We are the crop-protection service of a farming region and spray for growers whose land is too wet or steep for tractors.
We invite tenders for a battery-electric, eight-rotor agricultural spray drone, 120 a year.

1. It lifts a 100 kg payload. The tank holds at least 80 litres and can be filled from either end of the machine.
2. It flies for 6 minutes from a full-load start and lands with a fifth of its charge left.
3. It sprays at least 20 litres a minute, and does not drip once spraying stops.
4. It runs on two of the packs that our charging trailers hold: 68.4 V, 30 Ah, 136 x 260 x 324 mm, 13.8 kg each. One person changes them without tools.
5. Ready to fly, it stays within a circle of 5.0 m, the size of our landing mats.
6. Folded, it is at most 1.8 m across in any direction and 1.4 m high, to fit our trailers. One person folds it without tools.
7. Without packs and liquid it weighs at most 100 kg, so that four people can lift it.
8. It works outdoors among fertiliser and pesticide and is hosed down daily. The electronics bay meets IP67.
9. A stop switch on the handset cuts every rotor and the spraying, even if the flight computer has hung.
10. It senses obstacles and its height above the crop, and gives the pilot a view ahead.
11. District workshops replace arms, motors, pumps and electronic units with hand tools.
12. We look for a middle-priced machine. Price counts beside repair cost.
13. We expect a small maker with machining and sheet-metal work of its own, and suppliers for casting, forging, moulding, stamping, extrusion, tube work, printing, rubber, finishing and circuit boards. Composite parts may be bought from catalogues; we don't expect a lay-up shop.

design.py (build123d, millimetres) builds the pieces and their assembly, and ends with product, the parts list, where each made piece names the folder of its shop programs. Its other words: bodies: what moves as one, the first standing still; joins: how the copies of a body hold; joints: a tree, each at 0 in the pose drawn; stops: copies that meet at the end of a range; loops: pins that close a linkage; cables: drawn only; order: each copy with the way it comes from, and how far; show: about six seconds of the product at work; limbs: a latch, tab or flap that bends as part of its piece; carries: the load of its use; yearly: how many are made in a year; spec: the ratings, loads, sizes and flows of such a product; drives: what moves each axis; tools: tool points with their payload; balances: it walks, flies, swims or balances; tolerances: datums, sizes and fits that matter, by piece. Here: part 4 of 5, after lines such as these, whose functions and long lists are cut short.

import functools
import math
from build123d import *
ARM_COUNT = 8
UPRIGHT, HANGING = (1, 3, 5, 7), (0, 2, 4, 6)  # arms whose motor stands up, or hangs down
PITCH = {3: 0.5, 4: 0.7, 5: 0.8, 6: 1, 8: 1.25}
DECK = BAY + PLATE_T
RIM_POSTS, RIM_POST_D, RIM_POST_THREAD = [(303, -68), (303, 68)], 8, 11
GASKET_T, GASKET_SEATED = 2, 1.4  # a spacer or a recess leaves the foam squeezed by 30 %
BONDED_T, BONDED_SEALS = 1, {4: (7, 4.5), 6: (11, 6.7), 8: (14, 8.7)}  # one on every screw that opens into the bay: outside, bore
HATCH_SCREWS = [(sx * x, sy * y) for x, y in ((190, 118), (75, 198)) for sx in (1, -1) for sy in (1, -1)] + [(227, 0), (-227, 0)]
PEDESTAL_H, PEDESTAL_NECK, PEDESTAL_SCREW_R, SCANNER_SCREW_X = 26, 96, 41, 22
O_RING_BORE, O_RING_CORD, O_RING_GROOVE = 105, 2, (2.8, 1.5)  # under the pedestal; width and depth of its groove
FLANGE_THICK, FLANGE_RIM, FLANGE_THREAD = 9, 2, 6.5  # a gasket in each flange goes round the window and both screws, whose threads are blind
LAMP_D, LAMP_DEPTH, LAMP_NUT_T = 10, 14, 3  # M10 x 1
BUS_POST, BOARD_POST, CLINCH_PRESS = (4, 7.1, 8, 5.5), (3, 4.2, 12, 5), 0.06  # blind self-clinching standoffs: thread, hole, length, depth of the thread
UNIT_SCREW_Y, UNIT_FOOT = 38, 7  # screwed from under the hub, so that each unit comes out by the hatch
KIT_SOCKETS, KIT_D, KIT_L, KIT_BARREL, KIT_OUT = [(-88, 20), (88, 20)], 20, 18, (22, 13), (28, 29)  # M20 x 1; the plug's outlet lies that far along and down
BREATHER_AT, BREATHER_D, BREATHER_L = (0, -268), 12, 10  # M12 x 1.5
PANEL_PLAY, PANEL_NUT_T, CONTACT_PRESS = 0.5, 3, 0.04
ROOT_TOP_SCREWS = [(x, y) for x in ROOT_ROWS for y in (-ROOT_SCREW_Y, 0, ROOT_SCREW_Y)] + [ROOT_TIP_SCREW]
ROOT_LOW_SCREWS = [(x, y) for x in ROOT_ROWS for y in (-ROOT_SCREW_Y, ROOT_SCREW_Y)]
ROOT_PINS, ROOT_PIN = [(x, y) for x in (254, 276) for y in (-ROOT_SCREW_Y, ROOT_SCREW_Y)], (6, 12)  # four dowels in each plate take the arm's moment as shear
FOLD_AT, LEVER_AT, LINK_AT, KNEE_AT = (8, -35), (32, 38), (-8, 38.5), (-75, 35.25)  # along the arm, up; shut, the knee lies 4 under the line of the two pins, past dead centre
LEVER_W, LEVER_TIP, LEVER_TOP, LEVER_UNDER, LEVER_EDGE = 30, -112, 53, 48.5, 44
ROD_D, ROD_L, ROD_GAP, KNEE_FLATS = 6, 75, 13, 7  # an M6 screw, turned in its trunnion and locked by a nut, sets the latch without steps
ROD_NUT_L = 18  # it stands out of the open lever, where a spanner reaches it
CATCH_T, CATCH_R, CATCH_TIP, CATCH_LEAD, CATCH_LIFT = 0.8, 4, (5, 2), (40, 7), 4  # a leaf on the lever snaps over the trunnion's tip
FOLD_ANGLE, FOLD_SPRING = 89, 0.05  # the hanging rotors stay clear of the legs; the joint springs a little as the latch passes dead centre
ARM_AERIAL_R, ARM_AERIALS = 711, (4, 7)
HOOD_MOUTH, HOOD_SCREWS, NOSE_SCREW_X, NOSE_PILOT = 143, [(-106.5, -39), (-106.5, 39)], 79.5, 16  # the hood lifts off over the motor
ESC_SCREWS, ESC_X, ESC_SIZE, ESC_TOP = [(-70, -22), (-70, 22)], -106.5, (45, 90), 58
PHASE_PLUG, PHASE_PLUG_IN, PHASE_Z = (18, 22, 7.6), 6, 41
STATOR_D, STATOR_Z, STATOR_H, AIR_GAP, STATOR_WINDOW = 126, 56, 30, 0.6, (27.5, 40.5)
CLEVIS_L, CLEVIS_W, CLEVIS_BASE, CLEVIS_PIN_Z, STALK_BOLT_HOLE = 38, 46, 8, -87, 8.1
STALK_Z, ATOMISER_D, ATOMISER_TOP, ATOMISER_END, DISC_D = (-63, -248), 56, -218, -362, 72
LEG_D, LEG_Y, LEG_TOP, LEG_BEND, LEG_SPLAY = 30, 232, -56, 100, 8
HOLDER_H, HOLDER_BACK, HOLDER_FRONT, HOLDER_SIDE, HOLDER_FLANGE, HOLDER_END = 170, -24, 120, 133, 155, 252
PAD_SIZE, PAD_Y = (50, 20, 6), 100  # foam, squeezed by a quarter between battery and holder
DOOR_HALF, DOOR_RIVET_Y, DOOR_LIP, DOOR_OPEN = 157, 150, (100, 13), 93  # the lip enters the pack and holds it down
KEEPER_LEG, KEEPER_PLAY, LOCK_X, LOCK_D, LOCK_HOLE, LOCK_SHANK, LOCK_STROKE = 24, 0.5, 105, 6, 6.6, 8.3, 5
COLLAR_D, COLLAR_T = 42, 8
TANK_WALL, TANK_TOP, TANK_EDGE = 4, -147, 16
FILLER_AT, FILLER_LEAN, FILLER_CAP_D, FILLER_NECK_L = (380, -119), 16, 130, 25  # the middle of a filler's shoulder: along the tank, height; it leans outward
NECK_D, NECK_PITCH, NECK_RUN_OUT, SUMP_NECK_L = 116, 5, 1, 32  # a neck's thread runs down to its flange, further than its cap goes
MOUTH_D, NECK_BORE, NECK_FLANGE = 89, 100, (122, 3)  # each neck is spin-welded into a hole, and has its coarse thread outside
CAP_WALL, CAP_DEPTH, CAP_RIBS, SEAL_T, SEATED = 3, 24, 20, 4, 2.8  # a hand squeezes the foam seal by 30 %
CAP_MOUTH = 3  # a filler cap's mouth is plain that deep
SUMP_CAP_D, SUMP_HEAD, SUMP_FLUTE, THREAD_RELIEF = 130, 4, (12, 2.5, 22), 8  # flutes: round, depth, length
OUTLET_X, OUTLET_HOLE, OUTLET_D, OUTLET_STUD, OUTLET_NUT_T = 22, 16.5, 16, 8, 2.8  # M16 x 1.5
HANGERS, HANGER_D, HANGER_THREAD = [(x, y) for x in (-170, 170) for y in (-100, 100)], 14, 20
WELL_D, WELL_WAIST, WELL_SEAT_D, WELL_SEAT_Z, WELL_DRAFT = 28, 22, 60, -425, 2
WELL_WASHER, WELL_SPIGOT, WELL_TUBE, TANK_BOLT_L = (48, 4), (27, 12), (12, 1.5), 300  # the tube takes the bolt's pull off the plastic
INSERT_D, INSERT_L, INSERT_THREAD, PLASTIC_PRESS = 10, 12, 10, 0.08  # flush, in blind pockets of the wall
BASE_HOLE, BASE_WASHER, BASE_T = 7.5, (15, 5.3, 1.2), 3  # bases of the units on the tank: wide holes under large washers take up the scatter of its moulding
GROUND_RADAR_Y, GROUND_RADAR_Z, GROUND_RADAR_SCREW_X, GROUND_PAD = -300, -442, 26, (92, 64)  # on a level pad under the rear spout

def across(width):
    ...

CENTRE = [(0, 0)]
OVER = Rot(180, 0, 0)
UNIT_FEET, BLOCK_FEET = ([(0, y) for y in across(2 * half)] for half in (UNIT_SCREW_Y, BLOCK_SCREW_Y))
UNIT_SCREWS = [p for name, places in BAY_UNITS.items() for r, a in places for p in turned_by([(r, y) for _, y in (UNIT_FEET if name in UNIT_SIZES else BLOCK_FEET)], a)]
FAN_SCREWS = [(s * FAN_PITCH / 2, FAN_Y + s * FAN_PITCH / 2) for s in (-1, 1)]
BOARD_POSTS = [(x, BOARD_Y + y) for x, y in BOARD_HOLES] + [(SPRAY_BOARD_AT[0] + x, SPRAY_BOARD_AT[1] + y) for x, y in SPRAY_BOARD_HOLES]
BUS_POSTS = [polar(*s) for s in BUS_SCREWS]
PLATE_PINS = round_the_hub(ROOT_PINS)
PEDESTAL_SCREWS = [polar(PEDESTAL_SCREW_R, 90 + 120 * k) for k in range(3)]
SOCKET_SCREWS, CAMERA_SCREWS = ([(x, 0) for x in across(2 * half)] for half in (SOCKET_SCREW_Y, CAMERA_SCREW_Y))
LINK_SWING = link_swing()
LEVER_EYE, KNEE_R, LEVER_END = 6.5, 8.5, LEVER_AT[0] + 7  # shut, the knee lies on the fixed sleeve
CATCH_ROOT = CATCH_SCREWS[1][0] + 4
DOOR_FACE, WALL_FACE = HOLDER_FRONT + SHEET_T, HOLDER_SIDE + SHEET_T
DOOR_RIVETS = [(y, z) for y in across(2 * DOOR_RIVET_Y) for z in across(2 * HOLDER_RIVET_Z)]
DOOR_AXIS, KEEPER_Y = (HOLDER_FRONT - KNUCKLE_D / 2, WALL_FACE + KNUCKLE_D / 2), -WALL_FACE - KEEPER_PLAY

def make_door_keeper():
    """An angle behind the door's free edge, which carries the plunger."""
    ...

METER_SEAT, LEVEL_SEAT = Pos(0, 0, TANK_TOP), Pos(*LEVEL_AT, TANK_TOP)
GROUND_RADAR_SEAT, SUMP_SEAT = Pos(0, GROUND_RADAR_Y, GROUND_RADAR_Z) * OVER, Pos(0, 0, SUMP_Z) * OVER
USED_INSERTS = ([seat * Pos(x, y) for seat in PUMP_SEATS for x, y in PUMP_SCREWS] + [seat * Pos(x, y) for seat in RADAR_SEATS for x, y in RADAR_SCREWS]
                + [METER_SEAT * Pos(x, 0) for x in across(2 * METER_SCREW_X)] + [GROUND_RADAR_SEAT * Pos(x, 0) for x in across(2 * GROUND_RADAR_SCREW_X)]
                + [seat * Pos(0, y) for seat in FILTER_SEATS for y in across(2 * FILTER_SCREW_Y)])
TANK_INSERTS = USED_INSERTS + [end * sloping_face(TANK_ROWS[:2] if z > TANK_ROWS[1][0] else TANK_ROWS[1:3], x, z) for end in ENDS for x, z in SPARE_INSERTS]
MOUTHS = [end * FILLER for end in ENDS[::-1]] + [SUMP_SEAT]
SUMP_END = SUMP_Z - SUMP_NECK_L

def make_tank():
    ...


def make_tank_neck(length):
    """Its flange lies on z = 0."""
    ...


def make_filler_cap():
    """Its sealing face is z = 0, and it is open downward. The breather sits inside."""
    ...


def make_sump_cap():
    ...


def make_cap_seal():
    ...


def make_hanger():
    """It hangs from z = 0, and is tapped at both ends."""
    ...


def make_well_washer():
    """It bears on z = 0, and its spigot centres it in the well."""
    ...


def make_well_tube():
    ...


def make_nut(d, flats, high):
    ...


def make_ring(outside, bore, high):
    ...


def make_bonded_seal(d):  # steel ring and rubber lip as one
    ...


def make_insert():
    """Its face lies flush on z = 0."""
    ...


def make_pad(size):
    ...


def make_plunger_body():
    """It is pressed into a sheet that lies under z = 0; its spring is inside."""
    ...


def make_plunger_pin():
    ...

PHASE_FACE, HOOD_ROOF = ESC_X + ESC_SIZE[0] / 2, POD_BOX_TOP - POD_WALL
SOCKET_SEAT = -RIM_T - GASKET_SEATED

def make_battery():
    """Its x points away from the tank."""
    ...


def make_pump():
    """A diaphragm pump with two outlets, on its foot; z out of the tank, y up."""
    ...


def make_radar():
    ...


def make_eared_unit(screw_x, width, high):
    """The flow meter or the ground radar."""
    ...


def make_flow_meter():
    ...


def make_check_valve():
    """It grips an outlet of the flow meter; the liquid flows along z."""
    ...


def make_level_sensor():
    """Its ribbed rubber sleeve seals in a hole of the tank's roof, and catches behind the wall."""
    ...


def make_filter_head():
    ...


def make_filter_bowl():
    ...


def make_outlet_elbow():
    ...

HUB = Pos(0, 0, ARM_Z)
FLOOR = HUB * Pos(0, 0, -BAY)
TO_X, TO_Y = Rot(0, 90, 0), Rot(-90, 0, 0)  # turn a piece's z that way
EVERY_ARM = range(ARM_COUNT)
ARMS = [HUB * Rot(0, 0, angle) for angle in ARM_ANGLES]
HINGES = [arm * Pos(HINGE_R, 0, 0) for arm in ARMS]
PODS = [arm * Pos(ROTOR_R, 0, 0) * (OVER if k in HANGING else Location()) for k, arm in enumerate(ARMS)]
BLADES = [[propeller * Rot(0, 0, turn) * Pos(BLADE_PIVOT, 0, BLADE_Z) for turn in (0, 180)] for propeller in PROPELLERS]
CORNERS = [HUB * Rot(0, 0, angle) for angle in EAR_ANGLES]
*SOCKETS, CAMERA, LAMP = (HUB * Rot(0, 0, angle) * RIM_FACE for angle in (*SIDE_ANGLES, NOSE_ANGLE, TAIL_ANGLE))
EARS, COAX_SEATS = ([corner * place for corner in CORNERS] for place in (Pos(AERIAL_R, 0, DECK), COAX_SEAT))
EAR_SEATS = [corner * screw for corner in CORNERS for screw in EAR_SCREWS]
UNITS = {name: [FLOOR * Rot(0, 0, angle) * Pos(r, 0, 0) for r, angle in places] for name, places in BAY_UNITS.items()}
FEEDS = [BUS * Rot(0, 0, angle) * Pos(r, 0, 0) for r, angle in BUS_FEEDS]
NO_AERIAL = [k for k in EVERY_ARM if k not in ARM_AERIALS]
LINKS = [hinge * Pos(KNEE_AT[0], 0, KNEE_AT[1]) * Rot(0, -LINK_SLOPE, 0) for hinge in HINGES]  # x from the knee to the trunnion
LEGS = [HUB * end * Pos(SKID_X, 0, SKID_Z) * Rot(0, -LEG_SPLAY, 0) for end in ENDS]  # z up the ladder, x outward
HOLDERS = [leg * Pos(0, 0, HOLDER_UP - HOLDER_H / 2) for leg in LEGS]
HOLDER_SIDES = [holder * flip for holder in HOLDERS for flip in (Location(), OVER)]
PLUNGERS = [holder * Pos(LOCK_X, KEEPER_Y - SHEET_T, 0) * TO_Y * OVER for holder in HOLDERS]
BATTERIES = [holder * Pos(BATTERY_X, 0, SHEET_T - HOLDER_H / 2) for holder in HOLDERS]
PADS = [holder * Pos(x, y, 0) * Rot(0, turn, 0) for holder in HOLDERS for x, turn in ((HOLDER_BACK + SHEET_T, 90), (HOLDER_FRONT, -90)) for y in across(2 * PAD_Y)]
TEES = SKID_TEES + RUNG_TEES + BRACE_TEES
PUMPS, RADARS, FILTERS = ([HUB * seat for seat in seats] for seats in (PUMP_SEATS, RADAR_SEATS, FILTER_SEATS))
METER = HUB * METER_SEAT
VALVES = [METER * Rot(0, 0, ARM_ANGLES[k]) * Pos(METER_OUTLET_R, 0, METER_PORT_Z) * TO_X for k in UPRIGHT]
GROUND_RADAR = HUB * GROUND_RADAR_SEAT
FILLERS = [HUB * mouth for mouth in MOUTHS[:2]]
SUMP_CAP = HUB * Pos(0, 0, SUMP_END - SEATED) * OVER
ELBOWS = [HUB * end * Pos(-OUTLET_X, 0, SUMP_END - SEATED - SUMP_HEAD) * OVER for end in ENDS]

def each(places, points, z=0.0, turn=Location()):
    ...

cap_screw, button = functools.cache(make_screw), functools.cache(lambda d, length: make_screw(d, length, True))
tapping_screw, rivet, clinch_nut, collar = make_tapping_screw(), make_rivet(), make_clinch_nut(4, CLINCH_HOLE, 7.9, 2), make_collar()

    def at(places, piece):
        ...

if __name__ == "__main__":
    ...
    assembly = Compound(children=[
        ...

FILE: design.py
        *at(HOLDERS, make_door_keeper()),  # Door keeper
        *at([holder * Pos(DOOR_FACE, y, z) * TO_X for holder in HOLDERS for y, z in DOOR_RIVETS], rivet),  # Door rivet
        *at(PLUNGERS, make_plunger_body()),  # Plunger body
        *at(PLUNGERS, make_plunger_pin()),  # Plunger pin
        *at(PADS, make_pad(PAD_SIZE)),  # Battery pad
        *at([h * Pos(0, s * LEG_Y, z) * Rot(0, 0, 90 - 90 * s) for h in HOLDERS for s in (-1, 1) for z in (-HOLDER_H / 2 - COLLAR_T, HOLDER_H / 2)], collar),  # Collar
        *at(BATTERIES, make_battery()),  # Battery

        HUB * make_tank(),  # Tank-1
        *at([HUB * place for place in TANK_INSERTS], make_insert()),  # Tank insert
        *at(FILLERS, make_tank_neck(FILLER_NECK_L)),  # Filler neck
        HUB * SUMP_SEAT * make_tank_neck(SUMP_NECK_L),  # Sump neck-1
        *at([HUB * place * Pos(0, 0, BASE_T) for place in USED_INSERTS], make_ring(*BASE_WASHER)),  # Insert washer
        *at([HUB * place * Pos(0, 0, BASE_T + BASE_WASHER[2]) for place in USED_INSERTS], button(5, 12)),  # Insert screw with locking patch
        *at(each([HUB], HANGERS, TANK_TOP) + each([HUB], HANGERS, WELL_SEAT_Z, OVER), make_well_washer()),  # Well washer
        *at(each([HUB], HANGERS, WELL_SEAT_Z + WELL_SPIGOT[1]), make_well_tube()),  # Well tube
        *at(each([HUB], HANGERS, WELL_SEAT_Z - WELL_WASHER[1], OVER), cap_screw(8, TANK_BOLT_L)),  # Tank bolt with locking patch
        *at(each([HUB], HANGERS, -DECK - BONDED_T), make_hanger()),  # Hanger
        *at(each([HUB], HANGERS, -DECK - BONDED_T), make_bonded_seal(8)),  # Hanger seal
        *at(each([FLOOR], HANGERS), make_ring(24, 8.4, 2)),  # Hanger washer
        *at(each([FLOOR], HANGERS, 2), cap_screw(8, 20)),  # Hanger bolt with thread lock
        *at(each(FILLERS, CENTRE, FILLER_NECK_L) + each([HUB], CENTRE, SUMP_END, OVER), make_cap_seal()),  # Cap seal
        *at(each(FILLERS, CENTRE, FILLER_NECK_L + SEATED), make_filler_cap()),  # Filler cap
        SUMP_CAP * make_sump_cap(),  # Sump cap-1
        *at(ELBOWS, make_outlet_elbow()),  # Outlet elbow
        *at([elbow * Pos(0, 0, -SUMP_HEAD) * OVER for elbow in ELBOWS], make_nut(OUTLET_D, 19, OUTLET_NUT_T)),  # Outlet nut
        *at(FILTERS, make_filter_head()),  # Filter head
        *at(FILTERS, make_filter_bowl()),  # Filter bowl
        *at(PUMPS, make_pump()),  # Pump
        *at(RADARS, make_radar()),  # Obstacle radar
        METER * make_flow_meter(),  # Flow meter-1
        *at(VALVES, make_check_valve()),  # Anti-drip valve
        HUB * LEVEL_SEAT * make_level_sensor(),  # Level sensor-1
        GROUND_RADAR * make_eared_unit(GROUND_RADAR_SCREW_X, 56, 20),  # Ground radar-1
    ])


# ================================================================ the product
def copies(piece, first, last=None):
    return [f"{piece}-{n}" for n in range(first, (last or first) + 1)]


def share(piece, k, count=1, after=0):
    """The copies that belong to the k-th arm, tee or holder, which has count of them."""
    return copies(piece, after + k * count + 1, after + (k + 1) * count)


def one(piece, k):
    return f"{piece}-{k + 1}"


def point(place, *xyz):
    return [round(v, 3) for v in (place * Pos(*xyz)).position]


def heading(place, *xyz):
    return [round(v, 5) for v in ((place * Pos(*xyz)).position - place.position).normalized()]


def made(name, material, finish, **more):
    return {name: {"folder": name.lower().replace(" ", "_"), "material": material, "finish": finish, **more}}


def unit(name, sold_as, material, finish, grams, threads=()):
    return {name: {"bought": sold_as, "material": material, "finish": finish, "grams": grams, **({"threads": list(threads)} if threads else {})}}


def thread(d, start, end, male=False, pitch=None):
    return {"male": male, "d": d, "pitch": pitch or PITCH[d], "from": list(start), "to": list(end)}


ALLOY, STRONG, SHEET, BLACK = "aluminium 6061-T6", "aluminium 7075-T6", "aluminium 5052-H32", "black anodised"
PIN_STEEL = "stainless steel 420"
MOTOR = "frameless brushless outrunner motor 126 x 30, 50 KV, 18S, 16 N m air-cooled, sensorless"
ATOMISER = "centrifugal atomiser with brushless motor and driver, 72 V 360 W, input up to 90 V, PWM throttle, 12000 rpm, 6 L/min"

FILTER = "line filter 50 mesh, 12 mm hose"
BEARING = "sealed ball bearing 6004 2RS C3, 20 x 42 x 12"
DOOR_HINGE = "aluminium continuous hinge, 150 long, leaves 18 x 2, stainless pin"
PLUNGER = "press-in spring plunger with pull knob, pin 6, stroke 5, 10 N, stainless"
PACK_CONTACTS = "2 poles of two contacts each, keyed, 350 A, 700 A for 30 s, with CAN contacts and an interlock loop that makes last and breaks first"
STANDARD = {
    "Root screw with thread lock": "ISO7380 M5x12", "Root dowel": "ISO2338 6x12", "Tapping screw": "TAPPING 3.5x13", "Hatch screw with locking patch": "ISO4762 M4x12", "Plate nut": "CLINCH M4",
    "Pedestal seal": f"ORING {O_RING_BORE}x{O_RING_CORD}", "Dome radar screw with locking patch": "ISO4762 M4x8", "Antenna nut": "ISO4035 M6", "Panel screw with locking patch": "ISO7380 M3x8",
    "Ear screw": "ISO7380 M3x10", "Ear nut": "ISO10511 M3", "Post screw with thread lock": "ISO7380 M4x10",
    "Unit screw with locking patch": "ISO7380 M4x10", "Fan screw": "ISO7380 M4x40", "Fan nut": "ISO10511 M4", "Board screw with locking patch": "ISO7380 M3x6", "Fold clip": "DIN6799 6", "Latch clip": "DIN6799 5",
    "Catch screw with thread lock": "ISO7380 M3x5", "Sleeve pin": "ISO2338 4x6", "Mount pin": "ISO2338 4x6",
    "Clip screw": "ISO7380 M3x20", "Clip nut": "ISO10511 M3", "Clip insert": "INSERT M6x10", "Clamp screw with thread lock": "ISO4762 M5x20", "Pod screw with locking patch": "ISO7380 M4x10", "Nose screw": "TAPPING 3.5x13",
    "Tray screw with locking patch": "ISO7380 M6x12", "Motor screw with thread lock": "ISO4762 M6x16", "Hub screw with thread lock": "ISO7380 M6x45", "Blade bolt with thread lock": "ISO7380 M8x35",
    "Clevis screw with locking patch": "ISO4762 M6x20", "Stalk bolt": "ISO7380 M8x65", "Stalk washer": "ISO7089 M8", "Stalk nut": "ISO7040 M8", "Saddle screw with thread lock": "ISO7380 M6x14",
    "Tee screw with thread lock": "ISO4762 M4x16", "Rivet": "RIVET 4x4", "Insert screw with locking patch": "ISO7380 M5x12", "Hanger bolt with thread lock": "ISO4762 M8x20"}
STAINLESS = [name for name, size in STANDARD.items() if size.startswith(("ISO", "DIN", "TAPPING")) and not name.startswith(("Motor", "Hub", "Blade"))]  # the rotors' are 10.9, zinc flake
FEET, NEAR_FEET = ([thread(4, (*foot, 0), (*foot, UNIT_FOOT)) for foot in feet] for feet in (UNIT_FEET, BLOCK_FEET))
PIECES = {
    **made("Lower plate", ALLOY, BLACK), **made("Upper plate", ALLOY, BLACK), **made("Hatch", ALLOY, BLACK), **made("Hatch gasket", "foam", "black rubber"),
    **made("Rim band", SHEET, "#5fdcf0 paint"), **made("Antenna ear", "ASA", "#5fdcf0 plastic"), **made("Rim post", ALLOY, BLACK),
    **made("Pedestal", "PA12", "#77787a paint"), **made("Dome", "PA12", "#77787a paint"),
    **made("Bus carrier", "phenolic laminate", "brown plastic"), **made("Minus ring", "copper", "tin"), **made("Plus ring", "copper", "tin"), **made("Arm pad", "copper", "tin"),
    **made("Switching board", "FR4", "green"), **made("Spray board", "FR4", "green"), **made("Socket gasket", "foam", "black rubber"), **made("Camera gasket", "foam", "black rubber"),
    **made("Corner rib", ALLOY, BLACK), **made("Root bung", "foam", "black rubber"),
    **made("Arm root", "aluminium A356", "black paint"), **made("Fixed sleeve", STRONG, BLACK), **made("Moving sleeve", STRONG, BLACK), **made("Latch lever", STRONG, BLACK),
    **made("Fold pin", PIN_STEEL, "stainless steel"), **made("Latch pin", PIN_STEEL, "stainless steel"), **made("Knee pin", PIN_STEEL, "stainless steel"),
    **made("Safety catch", "stainless spring steel 301", "stainless steel", flexible=True),
    **made("Trunnion", PIN_STEEL, "stainless steel", threads=[thread(6, (-4, 0, 0), (4, 0, 0))]), **made("Antenna clip", "PA12", "black plastic"),
    **made("Motor mount", ALLOY, BLACK), **made("Pod hood", "ASA", "black plastic"), **made("Pod tray", "ASA", "black plastic"), **made("Sprayer tray", "ASA", "black plastic"),
    **made("Stator carrier", ALLOY, BLACK), **made("Blade bush", PIN_STEEL, "stainless steel"), **made("Friction washer", "acetal (POM)", "black plastic"), **made("Stalk shoe", "PA12", "black plastic"),
    **made("Motor shaft", "stainless steel 303", "stainless steel"), **made("Motor bell", ALLOY, BLACK), **made("Propeller hub", STRONG, BLACK), **made("Propeller plate", STRONG, BLACK),
    **made("Clevis", ALLOY, BLACK), **made("Stalk", ALLOY, BLACK), **made("Leg saddle", ALLOY, BLACK), **made("Leg cap", ALLOY, BLACK), **made("Leg hoop", ALLOY, BLACK),
    **made("Skid", ALLOY, BLACK), **made("Rung", ALLOY, BLACK), **made("Brace", ALLOY, BLACK), **made("Tee", ALLOY, BLACK), **made("Foot", "rubber EPDM", "black rubber"),
    **made("Holder back", SHEET, "#303134 anodised"), **made("Holder side", SHEET, "#303134 anodised"), **made("Holder door", SHEET, "#303134 anodised"), **made("Door keeper", SHEET, "#303134 anodised"),
    **made("Tank", "HDPE", "#dedfe0 plastic"), **made("Hanger", ALLOY, "aluminium"), **made("Well washer", ALLOY, "aluminium"), **made("Well tube", ALLOY, "aluminium"),
    **made("Sump cap", "acetal (POM)", "#2c2d2f plastic", threads=[thread(NECK_D, (0, 0, -THREAD_RELIEF), (0, 0, -CAP_DEPTH), pitch=NECK_PITCH)]),
    **made("Cap seal", "foam", "black rubber"),  # closed-cell EPDM, as are the gaskets and the bungs
    **{name: {"bought": size, **({"material": "stainless steel A2"} if name in STAINLESS else {})} for name, size in STANDARD.items()},
    "Door rivet": {"bought": STANDARD["Rivet"], "finish": BLACK},
    **unit("Arm tube", "roll-wrapped carbon fibre tube 50 x 46, 908 long, glass outer ply, drilled to drawing", "carbon fibre", "#18181a plastic", 425),
    **unit("Anticlockwise blade", "folding propeller blade 56 x 20 inch, CCW, 59 kg thrust a pair", "carbon fibre nylon", "black plastic", 330),
    **unit("Clockwise blade", "folding propeller blade 56 x 20 inch, CW, 59 kg thrust a pair", "carbon fibre nylon", "black plastic", 330),
    **unit("Bearing outer ring", BEARING, "bearing steel", "steel", 44), **unit("Bearing inner ring", BEARING, "bearing steel", "steel", 25),
    **unit("Blade spring", "stainless disc spring 25 x 12.2 x 0.7 to DIN 2093 C, 1.6 high when free, 450 N as fitted", "stainless spring steel", "stainless steel", 2.05),
    **unit("Stalk spring", "stainless disc spring 20 x 8.2 x 0.8 to DIN 2093, 1.4 high when free, 640 N as fitted", "stainless spring steel", "stainless steel", 1.64),
    **unit("Stalk spacer", "round spacer M8 x 8, bore 8.2, outside 14, stainless", "stainless steel", "stainless steel", 6.4),
    **unit("Blade strap", "hook-and-loop cinch strap 20 x 600, with rubber back", "fabric", "black fabric", 8),
    **unit("Motor stator", MOTOR, "laminated silicon steel", "steel", 780), **unit("Motor windings", MOTOR, "copper, potted", "copper", 545),
    **unit("Motor magnet rotor", MOTOR, "steel ring with neodymium magnets", "nickel", 450),
    **unit("Speed controller", "potted FOC speed controller for 18S high-voltage packs, input up to 90 V, 200 A peak, PWM throttle, finned, with arm lamp", "aluminium", BLACK, 330,
           [thread(4, (*screw, HOOD_ROOF), (*screw, ESC_TOP)) for screw in HOOD_SCREWS]),
    **unit("Phase plug", "sealed motor plug, 3 poles, keyed, 100 A, 200 A peak", "nylon, gilt copper", "#e0a526 plastic", 9),
    "Shaft circlip": {"bought": "shaft circlip DIN 471 20 x 1.2, groove 19 x 1.3", "material": "spring steel", "finish": "blackened spring steel", "grams": 1.308, "flexible": True},
    **unit("Latch nut", "long hexagon nut DIN 6334, M6, 18 long, stainless", "stainless steel", "stainless steel", 8, [thread(ROD_D, (0, 0, 0), (0, 0, ROD_NUT_L))]),
    **unit("Latch screw", "socket cap screw M6 x 75, fully threaded, 10.9, zinc flake", "steel", "zinc steel", 17, [thread(ROD_D, (0, 0, 0), (0, 0, -ROD_L), True)]),
    **unit("Atomiser motor", ATOMISER, "aluminium", BLACK, 380), **unit("Spray disc", ATOMISER, "PPS", "black plastic", 45),
    **unit("Battery", "smart LiPo battery 18S, 68.4 V 30 Ah, 78.3 V charged, 25 C peak, with protection, thermistor and a BMS that reports on isolated CAN", "ABS case, pouch cells", "#5b5c5e plastic", 13800),
    **unit("Battery socket", f"sealed panel socket, {PACK_CONTACTS}", "nylon, gilt copper", "#e0a526 plastic", 90, [thread(3, (*at, SOCKET_SEAT), (*at, SOCKET_SEAT - FLANGE_THREAD)) for at in SOCKET_SCREWS]),
    **unit("Battery plug", f"latching plug, {PACK_CONTACTS}", "nylon, gilt copper", "#e0a526 plastic", 70),
    **unit("Arm socket", "solder socket, 2 poles, keyed, 100 A, 180 A peak", "nylon, gilt copper", "#e0a526 plastic", 10), **unit("Arm plug", "angled plug, 2 poles, keyed, 100 A, 180 A peak", "nylon, gilt copper", "#e0a526 plastic", 14),
    **unit("Feed terminal", "solder-down power terminal 20 x 20 with locating pin, 400 A, 800 A for 30 s", "copper", "tin", 50),
    **unit("Main contactor", "low-profile DC contactor 100 V 350 A, 700 A for 30 s, normally open, with auxiliary contact and covered terminals, coil 12 V 6 W", "PBT", "black plastic", 430, FEET),
    **unit("Precharge contactor", "precharge contactor 100 V 20 A with 10 ohm pulse resistor, coil 12 V 0.2 A", "PBT", "black plastic", 90, FEET),
    **unit("Converter", "potted DC converter 72 V to 12 V 10 A, input up to 100 V, current-limited", "aluminium", "aluminium", 140, FEET),
    **unit("Battery fuse", "bolt-down fuse 350 A 125 V DC in its covered holder, with a 15 A fused tap", "PBT, copper", "black plastic", 150, NEAR_FEET),
    **unit("Arm fuse", "bolt-down fuse 100 A 125 V DC in its covered solder-down holder", "PBT, copper", "black plastic", 45),
    **unit("Spray fuse", "bolt-down fuse 40 A 125 V DC in its covered solder-down holder", "PBT, copper", "black plastic", 20),
    **unit("Pack sensor", "Hall current and voltage sensor 100 V 700 A with covered terminals, 5 V, two analogue outputs", "PBT, copper", "black plastic", 85, NEAR_FEET),
    **unit("Kit socket", "sealed bayonet panel socket M20 x 1, 12 poles, 100 V 5 A", "PA6, gilt copper", "black plastic", 18, [thread(KIT_D, (0, 0, 0), (0, 0, -KIT_L), True, 1)]),
    **unit("Kit plug", "sealed angled bayonet plug, 12 poles, 100 V 5 A", "PA6, gilt copper", "black plastic", 26),
    **unit("Kit socket nut", "thin panel nut M20x1, hexagon 24, 3 thick, brass", "brass", "brass", 4.7, [thread(KIT_D, (0, 0, 0), (0, 0, PANEL_NUT_T), pitch=1)]),
    **unit("Breather", "membrane vent plug M12 x 1.5 with captive O-ring, IP67", "PA6, PTFE", "black plastic", 3, [thread(BREATHER_D, (0, 0, 0), (0, 0, -BREATHER_L), True, 1.5)]),
    **unit("Breather nut", "thin panel nut M12x1.5, hexagon 15, 3 thick, brass", "brass", "brass", 2.3, [thread(BREATHER_D, (0, 0, 0), (0, 0, PANEL_NUT_T), pitch=1.5)]),
    **unit("Hose bush", "nylon flanged bush for a 14 mm hole, bore 12, 7.5 long", "PA6", "black plastic", 0.5),
    **unit("Fan spacer", "round spacer M4 x 10, bore 4.3, outside 8, aluminium", "aluminium", "aluminium", 1),
    **unit("Fan", "sealed axial fan 60 x 60 x 15, 12 V 1.5 W, 28 m3/h", "PBT", "black plastic", 41),
    **unit("Flight controller", "agricultural flight controller with IMU, 5 V 3 W, 12 PWM outputs, 6 switch outputs, 5 analogue inputs, two CAN ports, on its damping pad", "aluminium", "#34363a anodised", 120),
    **unit("Radio", "2.4 GHz video and data link with RTK receiver, 12 V 6 W, Ethernet, serial and a switch output, external antennas", "aluminium", "#34363a anodised", 80),
    **{name: piece for post, (d, _, length, deep), grams in (("Standoff", BOARD_POST, 1.11), ("Bus standoff", BUS_POST, 2))
       for name, piece in unit(post, f"blind self-clinching standoff M{d} x {length}, zinc steel, drawn as pressed in", "zinc steel", "zinc steel", grams, [thread(d, (0, 0, length), (0, 0, length - deep))]).items()},
    **{name: piece for seal, d, grams in (("Screw", 4, 0.15), ("Saddle", 6, 0.34), ("Hanger", 8, 0.55))
       for name, piece in unit(f"{seal} seal", f"bonded seal M{d}, {BONDED_SEALS[d][1]} x {BONDED_SEALS[d][0]} x {BONDED_T}, stainless and nitrile", "stainless steel", "stainless steel", grams).items()},
    **unit("Small blanking pin", "blanking pin for a cable seal, 2.5 mm", "PA6", "black plastic", 0.1), **unit("Large blanking pin", "blanking pin for a cable seal, 5 mm", "PA6", "black plastic", 0.35),
    **unit("Hatch spacer", "spacer washer 4.3 x 9 x 1.4, stainless", "stainless steel", "stainless steel", 0.5),
    **unit("Nylon screw", "nylon cap screw M4 x 12", "PA6", "white plastic", 0.3, [thread(4, (0, 0, 0), (0, 0, -12), True)]),
    "Antenna grommet": {"bought": "rubber grommet for a 6 mm hole, 6 x 2.5, 2 mm panel", "material": "rubber", "finish": "black rubber", "grams": 0.3, "flexible": True},
    "Grommet": {"bought": "rubber grommet for a 20 mm hole, 20 x 15, 3 mm panel", "material": "rubber", "finish": "black rubber", "grams": 2.17, "flexible": True},
    **unit("All-round radar", "360 degree millimetre-wave radar, 12 V 12 W, CAN", "PC", "dark grey plastic", 320, [thread(4, (x, 0, 0), (x, 0, 8)) for x in across(2 * SCANNER_SCREW_X)]),
    **unit("Obstacle radar", "millimetre-wave obstacle radar 0.5 to 30 m, 12 V 3 W, CAN", "PC", "black plastic", 110),
    **unit("Ground radar", "millimetre-wave height radar 1 to 10 m, 12 V 2 W, CAN", "PC", "black plastic", 90),
    **unit("Pilot camera", "sealed 1080p pilot camera 120 degrees with two lamps, 12 V 10 W, Ethernet", "aluminium", "#47484b anodised", 90,
           [thread(3, (*at, GASKET_SEATED), (*at, GASKET_SEATED + FLANGE_THREAD)) for at in CAMERA_SCREWS]),
    **unit("Tail lamp", "sealed panel lamp M10 x 1, 5 V 0.5 W", "PC", "white plastic", 3, [thread(LAMP_D, (0, 0, 0), (0, 0, -LAMP_DEPTH), True, 1)]),
    **unit("Lamp nut", "thin panel nut M10x1, hexagon 14, 3 thick, brass", "brass", "brass", 2.3, [thread(LAMP_D, (0, 0, 0), (0, 0, LAMP_NUT_T), pitch=1)]),
    **unit("Satellite antenna", "helical GNSS antenna with bulkhead stud and captive O-ring", "ABS", "black plastic", 20, [thread(6, (0, 0, 0), (0, 0, -10), True)]),
    **unit("Whip antenna", "2.4 GHz whip antenna with bulkhead stud and captive O-ring", "ABS", "black plastic", 18, [thread(6, (0, 0, 0), (0, 0, -10), True)]),
    **unit("Release lever", "clamping lever M6 x 22", "aluminium, stainless steel", BLACK, 28, [thread(6, (0, 0, 0), (0, 0, -22), True)]),
    **unit("Tray sleeve", "compression limiter for M6, 8.6 x 6.4 x 2.5", "stainless steel", "stainless steel", 0.5),
    **unit("Clevis sleeve", "compression limiter for M6, 12 x 6.4 x 2.5", "stainless steel", "stainless steel", 1.6),
    **unit("Wing screw with locking patch", "wing screw M6 x 20 with tall collar, stainless", "stainless steel", "blackened steel", 19, [thread(6, (0, 0, 0), (0, 0, -20), True)]),
    **unit("Hinge wall leaf", DOOR_HINGE, "aluminium", BLACK, 26), **unit("Hinge door leaf", DOOR_HINGE, "aluminium", BLACK, 17),
    **unit("Plunger body", PLUNGER, "stainless steel", "blackened steel", 6), **unit("Plunger pin", PLUNGER, "stainless steel, PA6 knob", "black plastic", 7),
    **unit("Battery pad", "self-adhesive soft EPDM foam strip 20 x 6, 50 long", "foam", "black rubber", 0.7),
    **unit("Insert washer", "large or penny washer ISO7093 M5, 15 x 1.2, stainless A2", "stainless steel", "stainless steel", 1.45),
    **unit("Hanger washer", "large or penny washer ISO7093 M8, 24 x 2, stainless A2", "stainless steel", "stainless steel", 6.23),
    **unit("Tank bolt with locking patch", f"socket cap screw DIN 912 M8 x {TANK_BOLT_L}, stainless A2", "stainless steel", "stainless steel", 125, [thread(8, (0, 0, 28 - TANK_BOLT_L), (0, 0, -TANK_BOLT_L), True)]),
    **unit("Collar", "slit clamp collar 30 x 42 x 8 with its screw", "aluminium", BLACK, 16),
    **unit("Tank insert", f"blind knurled insert M5, {INSERT_D} x {INSERT_L}, stainless", "stainless steel", "stainless steel", 5.9, [thread(5, (0, 0, 0), (0, 0, -INSERT_THREAD))]),
    **{name: piece for end, length, grams in (("Filler", FILLER_NECK_L, 80), ("Sump", SUMP_NECK_L, 98))
       for name, piece in unit(f"{end} neck", f"spin-weld tank neck, polyethylene, coarse thread 116 x 5, {length} long", "HDPE", "#dedfe0 plastic", grams,
                               [thread(NECK_D, (0, 0, length), (0, 0, NECK_FLANGE[1] + NECK_RUN_OUT), True, NECK_PITCH)]).items()},
    **unit("Filler cap", "ribbed tank lid with breather valve, coarse thread 116 x 5", "PP", "#4a4c4f plastic", 85, [thread(NECK_D, (0, 0, 0), (0, 0, CAP_MOUTH - CAP_DEPTH), pitch=NECK_PITCH)]),
    **unit("Outlet elbow", "bulkhead elbow M16 x 1.5 with captive O-ring, push-in for 12 mm hose", "brass", "brass", 35, [thread(OUTLET_D, (0, 0, 0), (0, 0, -OUTLET_STUD), True, 1.5)]),
    **unit("Outlet nut", "thin panel nut M16x1.5, hexagon 19, 2.8 thick, brass", "brass", "brass", 2.8, [thread(OUTLET_D, (0, 0, 0), (0, 0, OUTLET_NUT_T), pitch=1.5)]),
    **unit("Anti-drip valve", "push-in spring check valve for 8 mm hose, opens at 0.3 bar", "PP, FKM", "black plastic", 6),
    **unit("Filter head", FILTER, "PP", "black plastic", 95), **unit("Filter bowl", FILTER, "copolyester", "#b4bfc2 plastic", 45),
    **unit("Pump", "brushless diaphragm pump with driver, 72 V 150 W, input up to 90 V, 12 L/min, two outlets, CAN", "PP, aluminium", "black plastic", 620),
    **unit("Level sensor", "ultrasonic level sensor with push-in rubber sleeve, 20 mm hole, 3 to 5 mm wall, 5 V 0.2 W", "PP", "black plastic", 18),
    **unit("Flow meter", "four-channel flow meter with level input, 24 L/min, 12 V, CAN", "PP", "#9a9b9d plastic", 220),
}


def blade_copy(k, side):
    return one("Clockwise blade" if k in HANGING else "Anticlockwise blade", 2 * (k // 2) + side)


BLADE_RANGE, BLADE_STOW, STALK_STOW = [-102, 105], (90, -90), 90
bodies, joints, joins, loops, stops, drives, limbs = {"frame": []}, [], [], [], [], [], []


def hinge(name, on, moves, place, at, axis, **more):
    joints.append({"name": name, "type": "hinge", "on": on, "moves": moves, "at": point(place, *at), "axis": heading(place, *axis), **more})


def blanking_pins(k):
    return [one(f"{size} blanking pin", arms.index(k)) for size, arms in (("Small", NO_AERIAL), ("Large", HANGING)) if k in arms]


def stowed(k):
    """Blades and atomiser are laid along their arm before it folds: a disc would brush the sprayer's legs."""
    return {**{f"blade {k + 1}{side}": angle for side, angle in zip("ab", BLADE_STOW)}, **({f"stalk {k // 2 + 1}": STALK_STOW} if k in UPRIGHT else {})}


for k in EVERY_ARM:
    n, j = k + 1, k // 2
    arm, rotor, link, lever = f"arm {n}", f"rotor {n}", f"link {n}", f"lever {n}"
    bodies[arm] = [one(piece, k) for piece in ("Moving sleeve", "Arm tube", "Blade strap", "Motor mount", "Mount pin", "Speed controller", "Phase plug", "Pod hood", "Nose screw", "Stator carrier", "Motor stator",
                                               "Motor windings", "Fold pin", "Fold clip")]
    bodies[arm] += share("Clamp screw with thread lock", k, 3) + share("Pod screw with locking patch", k, 2) + share("Pod screw with locking patch", k, 2, 2 * ARM_COUNT) + share("Bearing outer ring", k, 2)
    bodies[arm] += share("Sleeve pin", 2 * k + 1, 2) + share("Motor screw with thread lock", k, 4)
    bodies[arm] += [one(piece, j) for piece in (("Pod tray", "Tray sleeve", "Tray screw with locking patch") if k in HANGING else ("Sprayer tray", "Grommet", "Clevis", "Stalk spacer", "Stalk washer", "Stalk bolt", "Stalk nut"))]
    bodies[rotor] = [one(piece, k) for piece in ("Motor shaft", "Shaft circlip", "Motor magnet rotor", "Motor bell", "Propeller hub", "Propeller plate")]
    bodies[rotor] += [copy for piece in ("Bearing inner ring", "Blade spring", "Blade bush", "Blade bolt with thread lock") for copy in share(piece, k, 2)]
    bodies[rotor] += share("Hub screw with thread lock", k, 4) + share("Friction washer", k, 4)
    bodies[link] = [one(piece, k) for piece in ("Trunnion", "Knee pin", "Latch screw", "Latch nut")]
    bodies[lever] = [one(piece, k) for piece in ("Latch lever", "Latch pin", "Latch clip", "Safety catch")] + share("Catch screw with thread lock", k, 2)
    # spread, an arm is held by the knee, past dead centre, and the catch locks the lever; the screw is set so that the shut lever takes up all play, and then pulls with 2 kN
    limbs.append({"name": f"catch {n}", "of": one("Safety catch", k), "box": [[CATCH_ROOT, 0, 0], [LEVER_END, LEVER_W, 2 * LEVER_TOP]], "at": point(HINGES[k], CATCH_ROOT, LEVER_W / 2, LEVER_UNDER),
                  "axis": heading(HINGES[k], 0, 0, 1), "range": [0, CATCH_LIFT]})
    hinge(f"latch {n}", "frame", link, HINGES[k], (LINK_AT[0], 0, LINK_AT[1]), (0, 1, 0), range=[0, LINK_SWING], after={**stowed(k), f"catch {n}": CATCH_LIFT}, holds_by="hand")
    hinge(f"lever {n}", link, lever, HINGES[k], (KNEE_AT[0], 0, KNEE_AT[1]), (0, 1, 0))
    hinge(f"fold {n}", "frame", arm, HINGES[k], (FOLD_AT[0], 0, FOLD_AT[1]), (0, 1, 0), range=[-FOLD_SPRING, FOLD_ANGLE + FOLD_SPRING], holds_by="hand")
    loops.append({"between": [lever, arm], "at": point(HINGES[k], LEVER_AT[0], 0, LEVER_AT[1]), "axis": heading(HINGES[k], 0, 1, 0)})
    stops += [{"joint": f"latch {n}", "at": angle, "between": [one(piece, k), one("Fixed sleeve", k)]} for angle, piece in ((0, "Latch lever"), (LINK_SWING, "Moving sleeve"))]
    hinge(rotor, arm, rotor, PODS[k], (0, 0, STATOR_Z), (0, 0, 1))
    drives.append({"joint": rotor, "by": [one("Motor stator", k), one("Motor magnet rotor", k)], "rated": 16, "peak": 32, "speed": 2700 * 6, "brake": False})
    for side, letter in enumerate("ab"):
        bodies[f"blade {n}{letter}"] = [blade_copy(k, side)]
        hinge(f"blade {n}{letter}", rotor, f"blade {n}{letter}", BLADES[k][side], (0, 0, 0), (0, 0, 1), range=BLADE_RANGE, holds_by=[one("Friction washer", 4 * k + 2 * side + 1), blade_copy(k, side)])
    joins += [[one(a, k), one(b, k), how] for a, b, how in (
        ("Fixed sleeve", "Arm root", "glue"), ("Arm tube", "Moving sleeve", "glue"), ("Root bung", "Arm root", "press"), ("Blade strap", "Arm tube", "tie"),
        ("Motor mount", "Arm tube", "clamp"), ("Mount pin", "Motor mount", "glue"), ("Motor stator", "Stator carrier", "glue"), ("Motor magnet rotor", "Motor bell", "glue"),
        ("Arm plug", "Arm socket", "press"), ("Phase plug", "Speed controller", "press"))]  # a plug is held by the springs of its contacts
    joins += [[pin, one(sleeve, k), "glue"] for i, sleeve in enumerate(("Fixed sleeve", "Moving sleeve")) for pin in share("Sleeve pin", 2 * k + i, 2)]
    joins += [[dowel, one("Arm root", k), "press"] for after in (0, len(PLATE_PINS)) for dowel in share("Root dowel", k, len(ROOT_PINS), after)]
    joins += [[ring, one(seat, k), how] for piece, seat, how in (("Bearing outer ring", "Stator carrier", "glue"), ("Bearing inner ring", "Motor shaft", "press")) for ring in share(piece, k, 2)]
    joins += [[one(piece, k), copper, "solder"] for piece, ring in (("Arm socket", "Minus ring-1"), ("Arm fuse", "Plus ring-1")) for copper in (ring, one("Arm pad", k))]
    joins += [[pin, one("Root bung", k), "press"] for pin in blanking_pins(k)]
    if k in UPRIGHT:
        stalk = f"stalk {j + 1}"
        bodies[arm] += [copy for piece in ("Clevis sleeve", "Clevis screw with locking patch", "Stalk spring") for copy in share(piece, j, 2)]
        bodies[stalk], bodies[f"disc {j + 1}"] = [one("Stalk", j), one("Atomiser motor", j), *share("Stalk shoe", j, 2)], [one("Spray disc", j)]
        hinge(stalk, arm, stalk, PODS[k], (0, 0, CLEVIS_PIN_Z), (0, 1, 0), range=[0, STALK_STOW], holds_by=[one("Stalk shoe", 2 * j), one("Clevis", j)])
        stops += [{"joint": stalk, "at": angle, "between": [one("Stalk", j), one("Clevis", j)]} for angle in (0, STALK_STOW)]
        hinge(f"disc {j + 1}", stalk, f"disc {j + 1}", PODS[k], (0, 0, ATOMISER_END), (0, 0, 1))
        drives.append({"joint": f"disc {j + 1}", "by": [one("Atomiser motor", j), one("Spray disc", j)], "rated": 0.15, "peak": 0.28, "speed": 12000 * 6, "brake": False})
        joins += [[one("Stalk", j), one("Atomiser motor", j), "glue"], [one("Hose bush", j), "Lower plate-1", "press"], [one("Anti-drip valve", j), "Flow meter-1", "press"]]  # the valve has a push-in collet
for j, k in enumerate(ARM_AERIALS):
    bodies[f"arm {k + 1}"] += [one("Antenna clip", j), one("Clip insert", j), one("Clip screw", j), one("Clip nut", j), one("Whip antenna", 2 + j)]
    joins += [[one("Antenna clip", j), one("Arm tube", k), "clamp"], [one("Clip insert", j), one("Antenna clip", j), "press"]]  # the knurled insert is set hot

HOOP_AT = (0, 1, 1, 0)  # the hoop or brace at each end of the right ladder, then of the left one
for k in range(4):
    hoop, side = one("Leg hoop", HOOP_AT[k]), k // 2
    joins += [[one("Tee", k), one("Skid", side), "clamp"], [one("Tee", k), hoop, "clamp"], [one("Tee", 4 + k), hoop, "clamp"], [one("Tee", 4 + k), one("Rung", side), "clamp"],
              [one("Tee", 8 + k), one("Rung", side), "clamp"], [one("Tee", 8 + k), one("Brace", HOOP_AT[k]), "clamp"], [one("Foot", k), one("Skid", side), "press"],
              [one("Leg cap", k), one("Leg hoop", k % 2), "clamp"]]
    joins += [[ring, hoop, "clamp"] for ring in share("Collar", k, 2)] + [[one("Corner rib", k), plate, "glue"] for plate in ("Lower plate-1", "Upper plate-1")]
for k in range(2):
    door, plunger = f"door {k + 1}", f"plunger {k + 1}"
    bodies[door] = [one(piece, k) for piece in ("Holder door", "Door keeper", "Hinge door leaf", "Plunger body")] + share("Door rivet", k, 4) + share("Battery pad", 2 * k + 1, 2)
    bodies[plunger] = [one("Plunger pin", k)]
    hinge(door, "frame", door, HOLDERS[k], (*DOOR_AXIS, 0), (0, 0, 1), range=[0, DOOR_OPEN], after={plunger: LOCK_STROKE}, holds_by="hand")
    hinge(plunger, door, plunger, PLUNGERS[k], (0, 0, 0), (0, 0, 1), type="slide", range=[0, LOCK_STROKE], holds_by=[one("Plunger body", k), one("Plunger pin", k)])
    stops += [{"joint": plunger, "at": end, "between": [one("Plunger pin", k), one("Plunger body", k)]} for end in (0, LOCK_STROKE)]
    joins += [[one(f"{name} plug", k), one(f"{name} socket", k), "press"] for name in ("Battery", "Kit")]  # held by their latches
    joins += [[one("Battery", k), one("Holder back", k), "rests"], [one("Plunger body", k), one("Door keeper", k), "press"]]
    joins += [[pad, one(sheet, k), "glue"] for pad, sheet in zip(share("Battery pad", k, 4), ("Holder back", "Holder back", "Holder door", "Holder door"))]
HATCH_NUTS, STANDOFFS = copies("Plate nut", 1, len(HATCH_SCREWS)), copies("Bus standoff", 1, len(BUS_POSTS)) + copies("Standoff", 1, len(BOARD_POSTS))
joins += [[nut, "Upper plate-1", "press"] for nut in HATCH_NUTS] + [[standoff, "Lower plate-1", "press"] for standoff in STANDOFFS]
# the rim is bonded to both plates; the ears, the ribs' tabs and the roots are bedded in the same elastic sealant
joins += [["Rim band-1", piece, "glue"] for piece in ("Lower plate-1", "Upper plate-1", *copies("Antenna ear", 1, len(CORNERS)))]
NECKS = copies("Filler neck", 1, 2) + ["Sump neck-1"]
INSERTS = copies("Tank insert", 1, len(TANK_INSERTS))
joins += [["Tank-1", neck, "weld"] for neck in NECKS] + [[insert, "Tank-1", "press"] for insert in INSERTS]  # the knurled inserts are set hot
joins += [[one("Feed terminal", k), "Plus ring-1" if k > 1 else "Minus ring-1", "solder"] for k in range(len(FEEDS))] + [["Spray fuse-1", "Plus ring-1", "solder"]]  # the soldered bus is varnished
joins += [["Level sensor-1", "Tank-1", "snap"], ["Dome-1", "Pedestal-1", "glue"], ["Flight controller-1", "Lower plate-1", "glue"], ["Radio-1", "Lower plate-1", "glue"]]  # these two on damping foam tape


# ---------------------------------------------------------------- order of assembly
def put(names, place=None, way=(0, 0, 1), travel=60):
    """One step; way is the side that the pieces come from, as seen from place."""
    step = {"put": [names] if isinstance(names, str) else names}
    return step if place is None else {**step, "from": heading(place, *way), "travel": travel}


def led(name, place, *moves):
    """One step; the moves (way, how far) lead from the piece's seat outward, as seen from place."""
    return {"put": [name], "path": [[round(far * v, 2) for v in heading(place, *way)] for way, far in moves]}


def group(name, steps, place, way=(0, 0, 1), travel=60):
    return [{"group": name, "steps": steps}, put("@" + name, place, way, travel)]


UP, DOWN, OUT, IN, LEFT, RIGHT = (0, 0, 1), (0, 0, -1), (1, 0, 0), (-1, 0, 0), (0, 1, 0), (0, -1, 0)

def rim_steps():
    steps = [put("Rim band-1")]
    for k, corner in enumerate(CORNERS):
        steps += [put(one("Antenna grommet", k), COAX_SEATS[k], DOWN, 10), put(one("Antenna ear", k), corner, OUT, 20)]
    for k, seat in enumerate(EAR_SEATS):
        steps += [put(one("Ear screw", k), seat, DOWN, 20), led(one("Ear nut", k), seat, (UP, 6), (RIGHT, 60))]
    steps += [put(copies("Satellite antenna", 1, 2) + copies("Whip antenna", 1, 2), HUB), put(copies("Antenna nut", 1, 4), HUB, DOWN)]
    for k, socket in enumerate(SOCKETS):  # a socket goes in with its two bars bolted on, and comes out inward with them
        steps += group(f"socket {k + 1}", [put(one("Battery socket", k)), put(one("Socket gasket", k), socket)], socket, DOWN, 20) + [put(share("Panel screw with locking patch", k, 2), socket)]
    steps += group("camera", [put("Pilot camera-1"), put("Camera gasket-1", CAMERA, DOWN)], CAMERA) + [put(share("Panel screw with locking patch", 2, 2), CAMERA, DOWN, 20)]
    return group("rim", steps + [put("Tail lamp-1", LAMP, UP, 20), put("Lamp nut-1", LAMP, DOWN, 20)], HUB)


def hub_steps():
    tops, posts_count, pins = ARM_COUNT * len(ROOT_TOP_SCREWS), ARM_COUNT * len(RIM_POSTS), len(PLATE_PINS)
    steps = [put("Lower plate-1"), put(STANDOFFS + copies("Kit socket", 1, 2) + ["Breather-1"], HUB, DOWN, 25), put(copies("Kit socket nut", 1, 2) + ["Breather nut-1"] + copies("Saddle seal", 1, 8), HUB),
             put(copies("Leg saddle", 1, 4), HUB, DOWN), put(copies("Saddle screw with thread lock", 1, 8) + copies("Rim post", 1, posts_count), HUB),
             put(share("Post screw with thread lock", 1, posts_count), HUB, DOWN), *rim_steps(), *[put(one("Arm root", k), ARMS[k], OUT, 110) for k in EVERY_ARM],
             put(copies("Root screw with thread lock", tops + 1, tops + ARM_COUNT * len(ROOT_LOW_SCREWS)) + copies("Root dowel", 1, pins) + copies("Hose bush", 1, 4), HUB, DOWN),
             put(copies("Corner rib", 1, 4) + ["Bus carrier-1"], HUB)]
    soldered = copies("Arm socket", 1, 8) + copies("Arm fuse", 1, 8) + copies("Feed terminal", 1, len(FEEDS)) + ["Spray fuse-1"]
    steps += group("bus", [put(["Minus ring-1", "Plus ring-1"] + copies("Arm pad", 1, 8)), put(soldered, HUB)], HUB)
    units = [copy for name, places in UNITS.items() for copy in copies(name, 1, len(places))]
    steps += [put(copies("Nylon screw", 1, len(BUS_POSTS)), HUB), put(units + ["Flight controller-1", "Radio-1"] + copies("Fan spacer", 1, 2), HUB), put("Fan-1", HUB),
              put(share("Screw seal", 0, len(UNIT_SCREWS + FAN_SCREWS), len(HATCH_SCREWS)) + copies("Hanger seal", 1, 4), HUB, DOWN),
              put(copies("Unit screw with locking patch", 1, len(UNIT_SCREWS)) + copies("Fan screw", 1, 2), HUB, DOWN),
              put(copies("Fan nut", 1, 2) + ["Switching board-1", "Spray board-1"], HUB), put(copies("Board screw with locking patch", 1, len(BOARD_POSTS)), HUB),
              put(copies("Hanger washer", 1, 4), HUB), put(copies("Hanger", 1, 4), HUB, DOWN), put(copies("Hanger bolt with thread lock", 1, 4), HUB)]
    steps += group("upper plate", [put("Upper plate-1"), put(HATCH_NUTS, HUB, DOWN, 10)], HUB, UP, 200)
    return steps + [put(copies("Root screw with thread lock", 1, tops) + share("Post screw with thread lock", 0, posts_count) + copies("Root dowel", pins + 1, 2 * pins), HUB)]


def tee_screws(tees):
    return [put(share("Tee screw with thread lock", k, 2), TEES[k], LEFT, 25) for k in tees]


def gear_steps():
    steps = [put("Rung-1")]
    for brace, (right, left) in enumerate(((8, 11), (9, 10))):
        steps += group(f"brace {brace + 1}", [put(one("Brace", brace)), put(one("Tee", right), HUB, OUT), put(one("Tee", left), HUB, IN)], HUB, (0, 2 * brace - 1, 0), 120)
    steps += [put("Rung-2", HUB, LEFT, 450), *tee_screws(range(8, 12))]
    for hoop in range(2):
        ends = [k for k in range(4) if HOOP_AT[k] == hoop]
        dressed = [put(one("Leg hoop", hoop))] + [put(piece, LEGS[k // 2], DOWN, 800) for k in ends for piece in (*share("Collar", k, 2)[::-1], one("Tee", 4 + k))]
        steps += group(f"hoop {hoop + 1}", dressed, HUB, (0, 2 * hoop - 1, 0), 80)
        for h in range(2) if hoop == 0 else ():
            holder = [put(one("Holder back", h)), put(share("Battery pad", 2 * h, 2), HOLDERS[h], OUT, 10)]
            for side in (2 * h, 2 * h + 1):
                holder += [put(one("Holder side", side), HOLDERS[h], UP, 180), put(share("Rivet", side, 2), HOLDERS[h], OUT, 10), put(one("Rivet", 8 + side), HOLDER_SIDES[side], LEFT, 10)]
            holder += [put([one("Hinge wall leaf", h), one("Hinge door leaf", h)], HOLDERS[h], LEFT, 10), put(share("Rivet", h, 2, 12), HOLDERS[h], LEFT, 10)]
            steps += group(f"holder {h + 1}", holder, HUB, LEFT, 80)
    steps += tee_screws(range(4, 8))
    for side, leg in enumerate(LEGS):
        skid = [put(one("Skid", side))] + [put(one(piece, 2 * side + k), leg, (0, 2 * k - 1, 0), 260) for k in range(2) for piece in ("Tee", "Foot")]
        steps += group(f"skid {side + 1}", skid, leg, DOWN)
    return group("gear", steps + tee_screws(range(4)), HUB, DOWN) + [put(copies("Leg cap", 1, 4), HUB, DOWN), put(copies("Wing screw with locking patch", 1, 6) + copies("Release lever", 1, 2), HUB, DOWN, 30)]


def tank_steps():
    def screwed(name, first, count):
        seat = USED_INSERTS[first]
        return [put(name, seat, UP, 10), put(copies("Insert washer", first + 1, first + count), seat, UP, 10), put(copies("Insert screw with locking patch", first + 1, first + count), seat, UP, 20)]

    steps = [put("Tank-1"), put("Level sensor-1", HUB)] + [put(insert, seat, UP, 20) for insert, seat in zip(INSERTS, TANK_INSERTS)]
    steps += [put(neck, mouth, UP, 20) for neck, mouth in zip(NECKS, MOUTHS)] + [put(copies("Well washer", 1, 4), HUB, UP, 20)]
    for k, name in enumerate(copies("Pump", 1, 2) + copies("Obstacle radar", 1, 2)):
        steps += screwed(name, 4 * k, 4)
    steps += screwed("Flow meter-1", 16, 2) + screwed("Ground radar-1", 18, 2) + [put(one("Anti-drip valve", j), valve, UP, 15) for j, valve in enumerate(VALVES)]
    steps += [put(one(piece, k), filler) for k, filler in enumerate(FILLERS) for piece in ("Cap seal", "Filler cap")] + [put("Cap seal-3", HUB, DOWN)]
    steps += group("sump", [put("Sump cap-1"), put(copies("Outlet elbow", 1, 2), HUB, DOWN), put(copies("Outlet nut", 1, 2), HUB)], HUB, DOWN)
    slid_in_and_lifted = [{"group": "tank", "steps": steps}, {"put": ["@tank"], "path": [[0, 0, -30], [0, -800, 0]]}]
    bolts = [step for k in range(4) for step in group(f"tank bolt {k + 1}", [put(one("Tank bolt with locking patch", k)), put(one("Well washer", 4 + k), HUB, UP, TANK_BOLT_L + 5),
                                                                             put(one("Well tube", k), HUB, UP, TANK_BOLT_L)], HUB, DOWN, TANK_BOLT_L + 60)]
    filters = [step for k in range(2) for step in screwed([one("Filter head", k), one("Filter bowl", k)], 20 + 2 * k, 2)]
    return slid_in_and_lifted + bolts + filters + [put(copies("Kit plug", 1, 2), HUB, DOWN, 12)]


def arm_steps(k):
    n, j, pod, joint, link = k + 1, k // 2, PODS[k], HINGES[k], LINKS[k]
    bearings = [[one("Bearing outer ring", 2 * k + i), one("Bearing inner ring", 2 * k + i)] for i in range(2)]
    fixed_pins, moving_pins = ([put(pin, joint, side, 10) for pin, side in zip(share("Sleeve pin", 2 * k + i, 2), (RIGHT, LEFT))] for i in range(2))
    arm = [put(one("Arm tube", k)), {"put": [one("Blade strap", k)], "in_place": "wound"}]
    if k in ARM_AERIALS:
        a = ARM_AERIALS.index(k)
        arm += group(f"clip {n}", [put(one("Antenna clip", a)), put(one("Clip insert", a), joint, DOWN, 15)], joint, IN, 100)
        arm += [put(one("Clip screw", a), joint, LEFT, 25), put(one("Clip nut", a), joint, RIGHT, 10), put(one("Whip antenna", 2 + a), joint, DOWN, 15)]
    arm += [put(one("Moving sleeve", k), joint, IN, 70), *moving_pins, put(one("Motor mount", k), pod, OUT, 150), put(one("Mount pin", k), pod, RIGHT, 10),
            put(share("Clamp screw with thread lock", k, 3), pod, DOWN, 25), put(one("Speed controller", k), pod), put(share("Pod screw with locking patch", k, 2), pod)]
    shaft = group(f"shaft {n}", [put(one("Motor shaft", k)), put(bearings[1], pod, DOWN)], pod)  # each bearing is pressed on by its inner ring, with the shaft's head on the anvil
    motor = [put(one("Stator carrier", k)), put([one("Motor stator", k), one("Motor windings", k)], pod), *shaft, put(bearings[0], pod, DOWN),
             put(one("Shaft circlip", k), pod, DOWN, 10), *group(f"bell {n}", [put(one("Motor bell", k)), put(one("Motor magnet rotor", k), pod, DOWN)], pod)]
    arm += group(f"motor {n}", motor, pod) + [put(share("Motor screw with thread lock", k, 4), pod, UP, 90)]
    arm.append(led(one("Phase plug", k), pod, (OUT, PHASE_PLUG_IN + 1), (UP, 3), (LEFT, 90)))
    if k in HANGING:
        arm += [put(one("Pod tray", j), pod, DOWN), put(one("Tray sleeve", j), pod, DOWN, 10), put(one("Tray screw with locking patch", j), pod, DOWN, 20)]
    else:
        shoes = [put(shoe, pod, side, 20) for shoe, side in zip(share("Stalk shoe", j, 2), (LEFT, RIGHT))]
        arm += group(f"tray {n}", [put(one("Sprayer tray", j)), put(one("Grommet", j), pod, DOWN)], pod, DOWN)
        arm += [put(share("Clevis sleeve", j, 2), pod, DOWN, 10), put(one("Clevis", j), pod, DOWN), put(share("Clevis screw with locking patch", j, 2), pod, DOWN, 90)]
        arm += group(f"stalk {j + 1}", [put(one("Stalk", j)), *shoes], pod, DOWN)
        arm += [put(one(piece, j), pod, LEFT, 70) for piece in ("Stalk washer", "Stalk bolt")]
        arm += [put(copy, pod, RIGHT, 30) for copy in (one("Stalk spacer", j), *share("Stalk spring", j, 2), one("Stalk nut", j))]
        arm.append(put([one("Atomiser motor", j), one("Spray disc", j)], pod, DOWN))
    arm += [put(one("Pod hood", k), pod, UP, 120), put([one("Nose screw", k), *share("Pod screw with locking patch", k, 2, 2 * ARM_COUNT)], pod, UP, 80)]
    washers = share("Friction washer", k, 4)
    arm += group(f"propeller {n}", [put(one("Propeller hub", k)), put(washers[0::2], pod), put([blade_copy(k, 0), blade_copy(k, 1)], pod), put(washers[1::2], pod), put(one("Propeller plate", k), pod),
                                    *[put(share(piece, k, 2), pod) for piece in ("Blade spring", "Blade bush", "Blade bolt with thread lock")]], pod)
    arm.append(put(share("Hub screw with thread lock", k, 4), pod))
    lever = group(f"lever {n}", [put(one("Latch lever", k)), put(one("Knee pin", k), joint, LEFT, 35), put(one("Latch nut", k), link, DOWN, 20)], joint)
    sleeve = [put(one("Fixed sleeve", k)), put(one("Trunnion", k), joint, LEFT, 35), *lever, put(one("Latch screw", k), link, IN, 80), put(one("Safety catch", k), joint, LEFT, 10),
              put(share("Catch screw with thread lock", k, 2), joint, LEFT, 10)]
    steps = group(f"fixed sleeve {n}", sleeve, joint, OUT, 130) + fixed_pins + group(f"arm {n}", arm, joint, OUT)
    return steps + [put([one("Fold pin", k), one("Latch pin", k)], joint, LEFT, 50), put([one("Fold clip", k), one("Latch clip", k)], joint, RIGHT, 10)]


def closing_steps():
    steps = [put(one("Root bung", k), ARMS[k], IN, 16) for k in EVERY_ARM]
    steps += [led(pin, ARMS[k], (IN, 15), (UP, 8), (IN, 45), (UP, 40)) for k in EVERY_ARM for pin in blanking_pins(k)]
    steps += [put(copies("Arm plug", 1, 8), HUB, UP, 15), put("Hatch gasket-1", HUB), put(copies("Hatch spacer", 1, len(HATCH_SCREWS)), HUB)]
    steps += group("hatch", [put("Pedestal-1"), put("All-round radar-1", HUB), put(copies("Dome radar screw with locking patch", 1, 2), HUB, DOWN), put("Dome-1", HUB, UP, 100),
                             put("Pedestal seal-1", HUB, DOWN), put("Hatch-1", HUB, DOWN), put(copies("Tapping screw", 1, len(PEDESTAL_SCREWS)), HUB, DOWN)], HUB)
    steps += [put(copies(piece, 1, len(HATCH_SCREWS)), HUB) for piece in ("Screw seal", "Hatch screw with locking patch")]
    for k, holder in enumerate(HOLDERS):
        lock = [put(one("Door keeper", k)), put([one("Plunger body", k), one("Plunger pin", k)], holder, RIGHT, 15)]
        steps += [put(one("Battery", k), holder, OUT, 180), *group(f"keeper {k + 1}", lock, holder, RIGHT, 15)]
        steps += group(f"door {k + 1}", [put(one("Holder door", k)), put(share("Battery pad", 2 * k + 1, 2), holder, IN, 10)], holder, OUT)
        steps += [put(share("Door rivet", k, 4), holder, OUT, 10), put(one("Battery plug", k), SOCKETS[k], UP, 20)]
    return steps


order = hub_steps() + gear_steps() + tank_steps() + [step for k in EVERY_ARM for step in arm_steps(k)] + closing_steps()

# ---------------------------------------------------------------- cables and hoses
# Supply rails
#   68.4 V (61 to 78.3), each of the two 18S 30 Ah packs: two 25 mm2 leads a pole and its plug, then insulated flexible bars of 100 mm2: through its own sensor to the minus ring, and through
#     its own 350 A fuse and its own contactor to the plus ring. Each path bears 350 A, and 700 A for 30 s; it carries 195 A in a full-load spraying hover, and 610 A with all drives at their peak.
#   68.4 V bus: the two rings, with one 100 A fuse and one keyed socket an arm. The precharge contactor charges it from the right pack's 15 A tap before the contactors close.
#   68.4 V spray rail, 29 A at most: from the bus through a 40 A fuse to the spray board, where each atomiser has a 10 A fuse and each pump one of 5 A.
#   12 V flight rail, 10 A: its own converter on the left pack's 15 A tap. 12 V payload rail, 10 A: a second converter on the right pack's tap; each accessory has its own fuse on the board.
#     Through diodes, either rail feeds both contactors' coils, the radio and the regulator, each behind its own fuse.
#   5 V, 1 A: the switching board's regulator, for the flight controller.
# Drives and sensors
#   Rotor 1 to 8: speed controller in the pod (200 A peak a phase; 46 A from the bus in hover, 152 A at peak), two 8 AWG leads, three phase leads with a plug, and its own shielded
#     PWM lead from the flight controller. No brake, no encoder. The leads of an arm lie in one braided sleeve through the folding joint, and end in plugs that pass its throat.
#   Spray disc 1 to 4: the atomiser's own driver, by one lead from the spray board (5.9 A at 61 V, and a PWM output of its own from the flight controller).
#   Pump 1 and 2: the pump's own driver, 2.5 A at 61 V from the spray board, and CAN, by one lead from a kit plug.
#   Packs: each BMS reports cell voltages, charge and temperature through its plug to the flight controller's second CAN port. Each pack's sensor gives the controller its current and voltage,
#     and a divider on the spray board the voltage of the bus. It warns, returns and lands on these. It closes the contactors only with the packs within 1 V of each other
#     and the bus precharged to 90 % of them, and gives the precharge up after 1 s.
#   Obstacle radars, ground radar and flow meter: 12 V and CAN by one lead each from the kit plugs; the level sensor plugs into the flow meter. Dome radar: 12 V and CAN from the board.
#     This CAN bus runs at 250 kbit/s, and carries no throttle.
#   Camera: 12 V from the board, and Ethernet to the radio. Radio: 12 V from the board, a serial lead to the flight controller, and coaxial leads to the antennas.
#   Tail lamp: from the flight controller. Precharge and fan: low-side switches on the board, worked by the flight controller.
#   Contactors: a pulse from the flight controller closes each, and it then holds itself by its auxiliary contact, also through a restart of the controller. Its coil is fed through the
#     interlock loop of its pack's plug, so pulling the plug drops it, and the next pack meets an open contactor.
#   Stop: the handset's stop switch works the radio's switch output, which drops both contactors and the precharge whatever the flight controller does. That cuts rotors, atomisers and pumps.
RED, WIRE, HOSE = "red rubber", "black rubber", "#d9dddf plastic"
cables = []


def on(body, place, *corners):
    return [(body, Vector(point(place, *corner))) for corner in corners]


def in_hub(*corners, place=HUB):
    return on("frame", place, *corners)
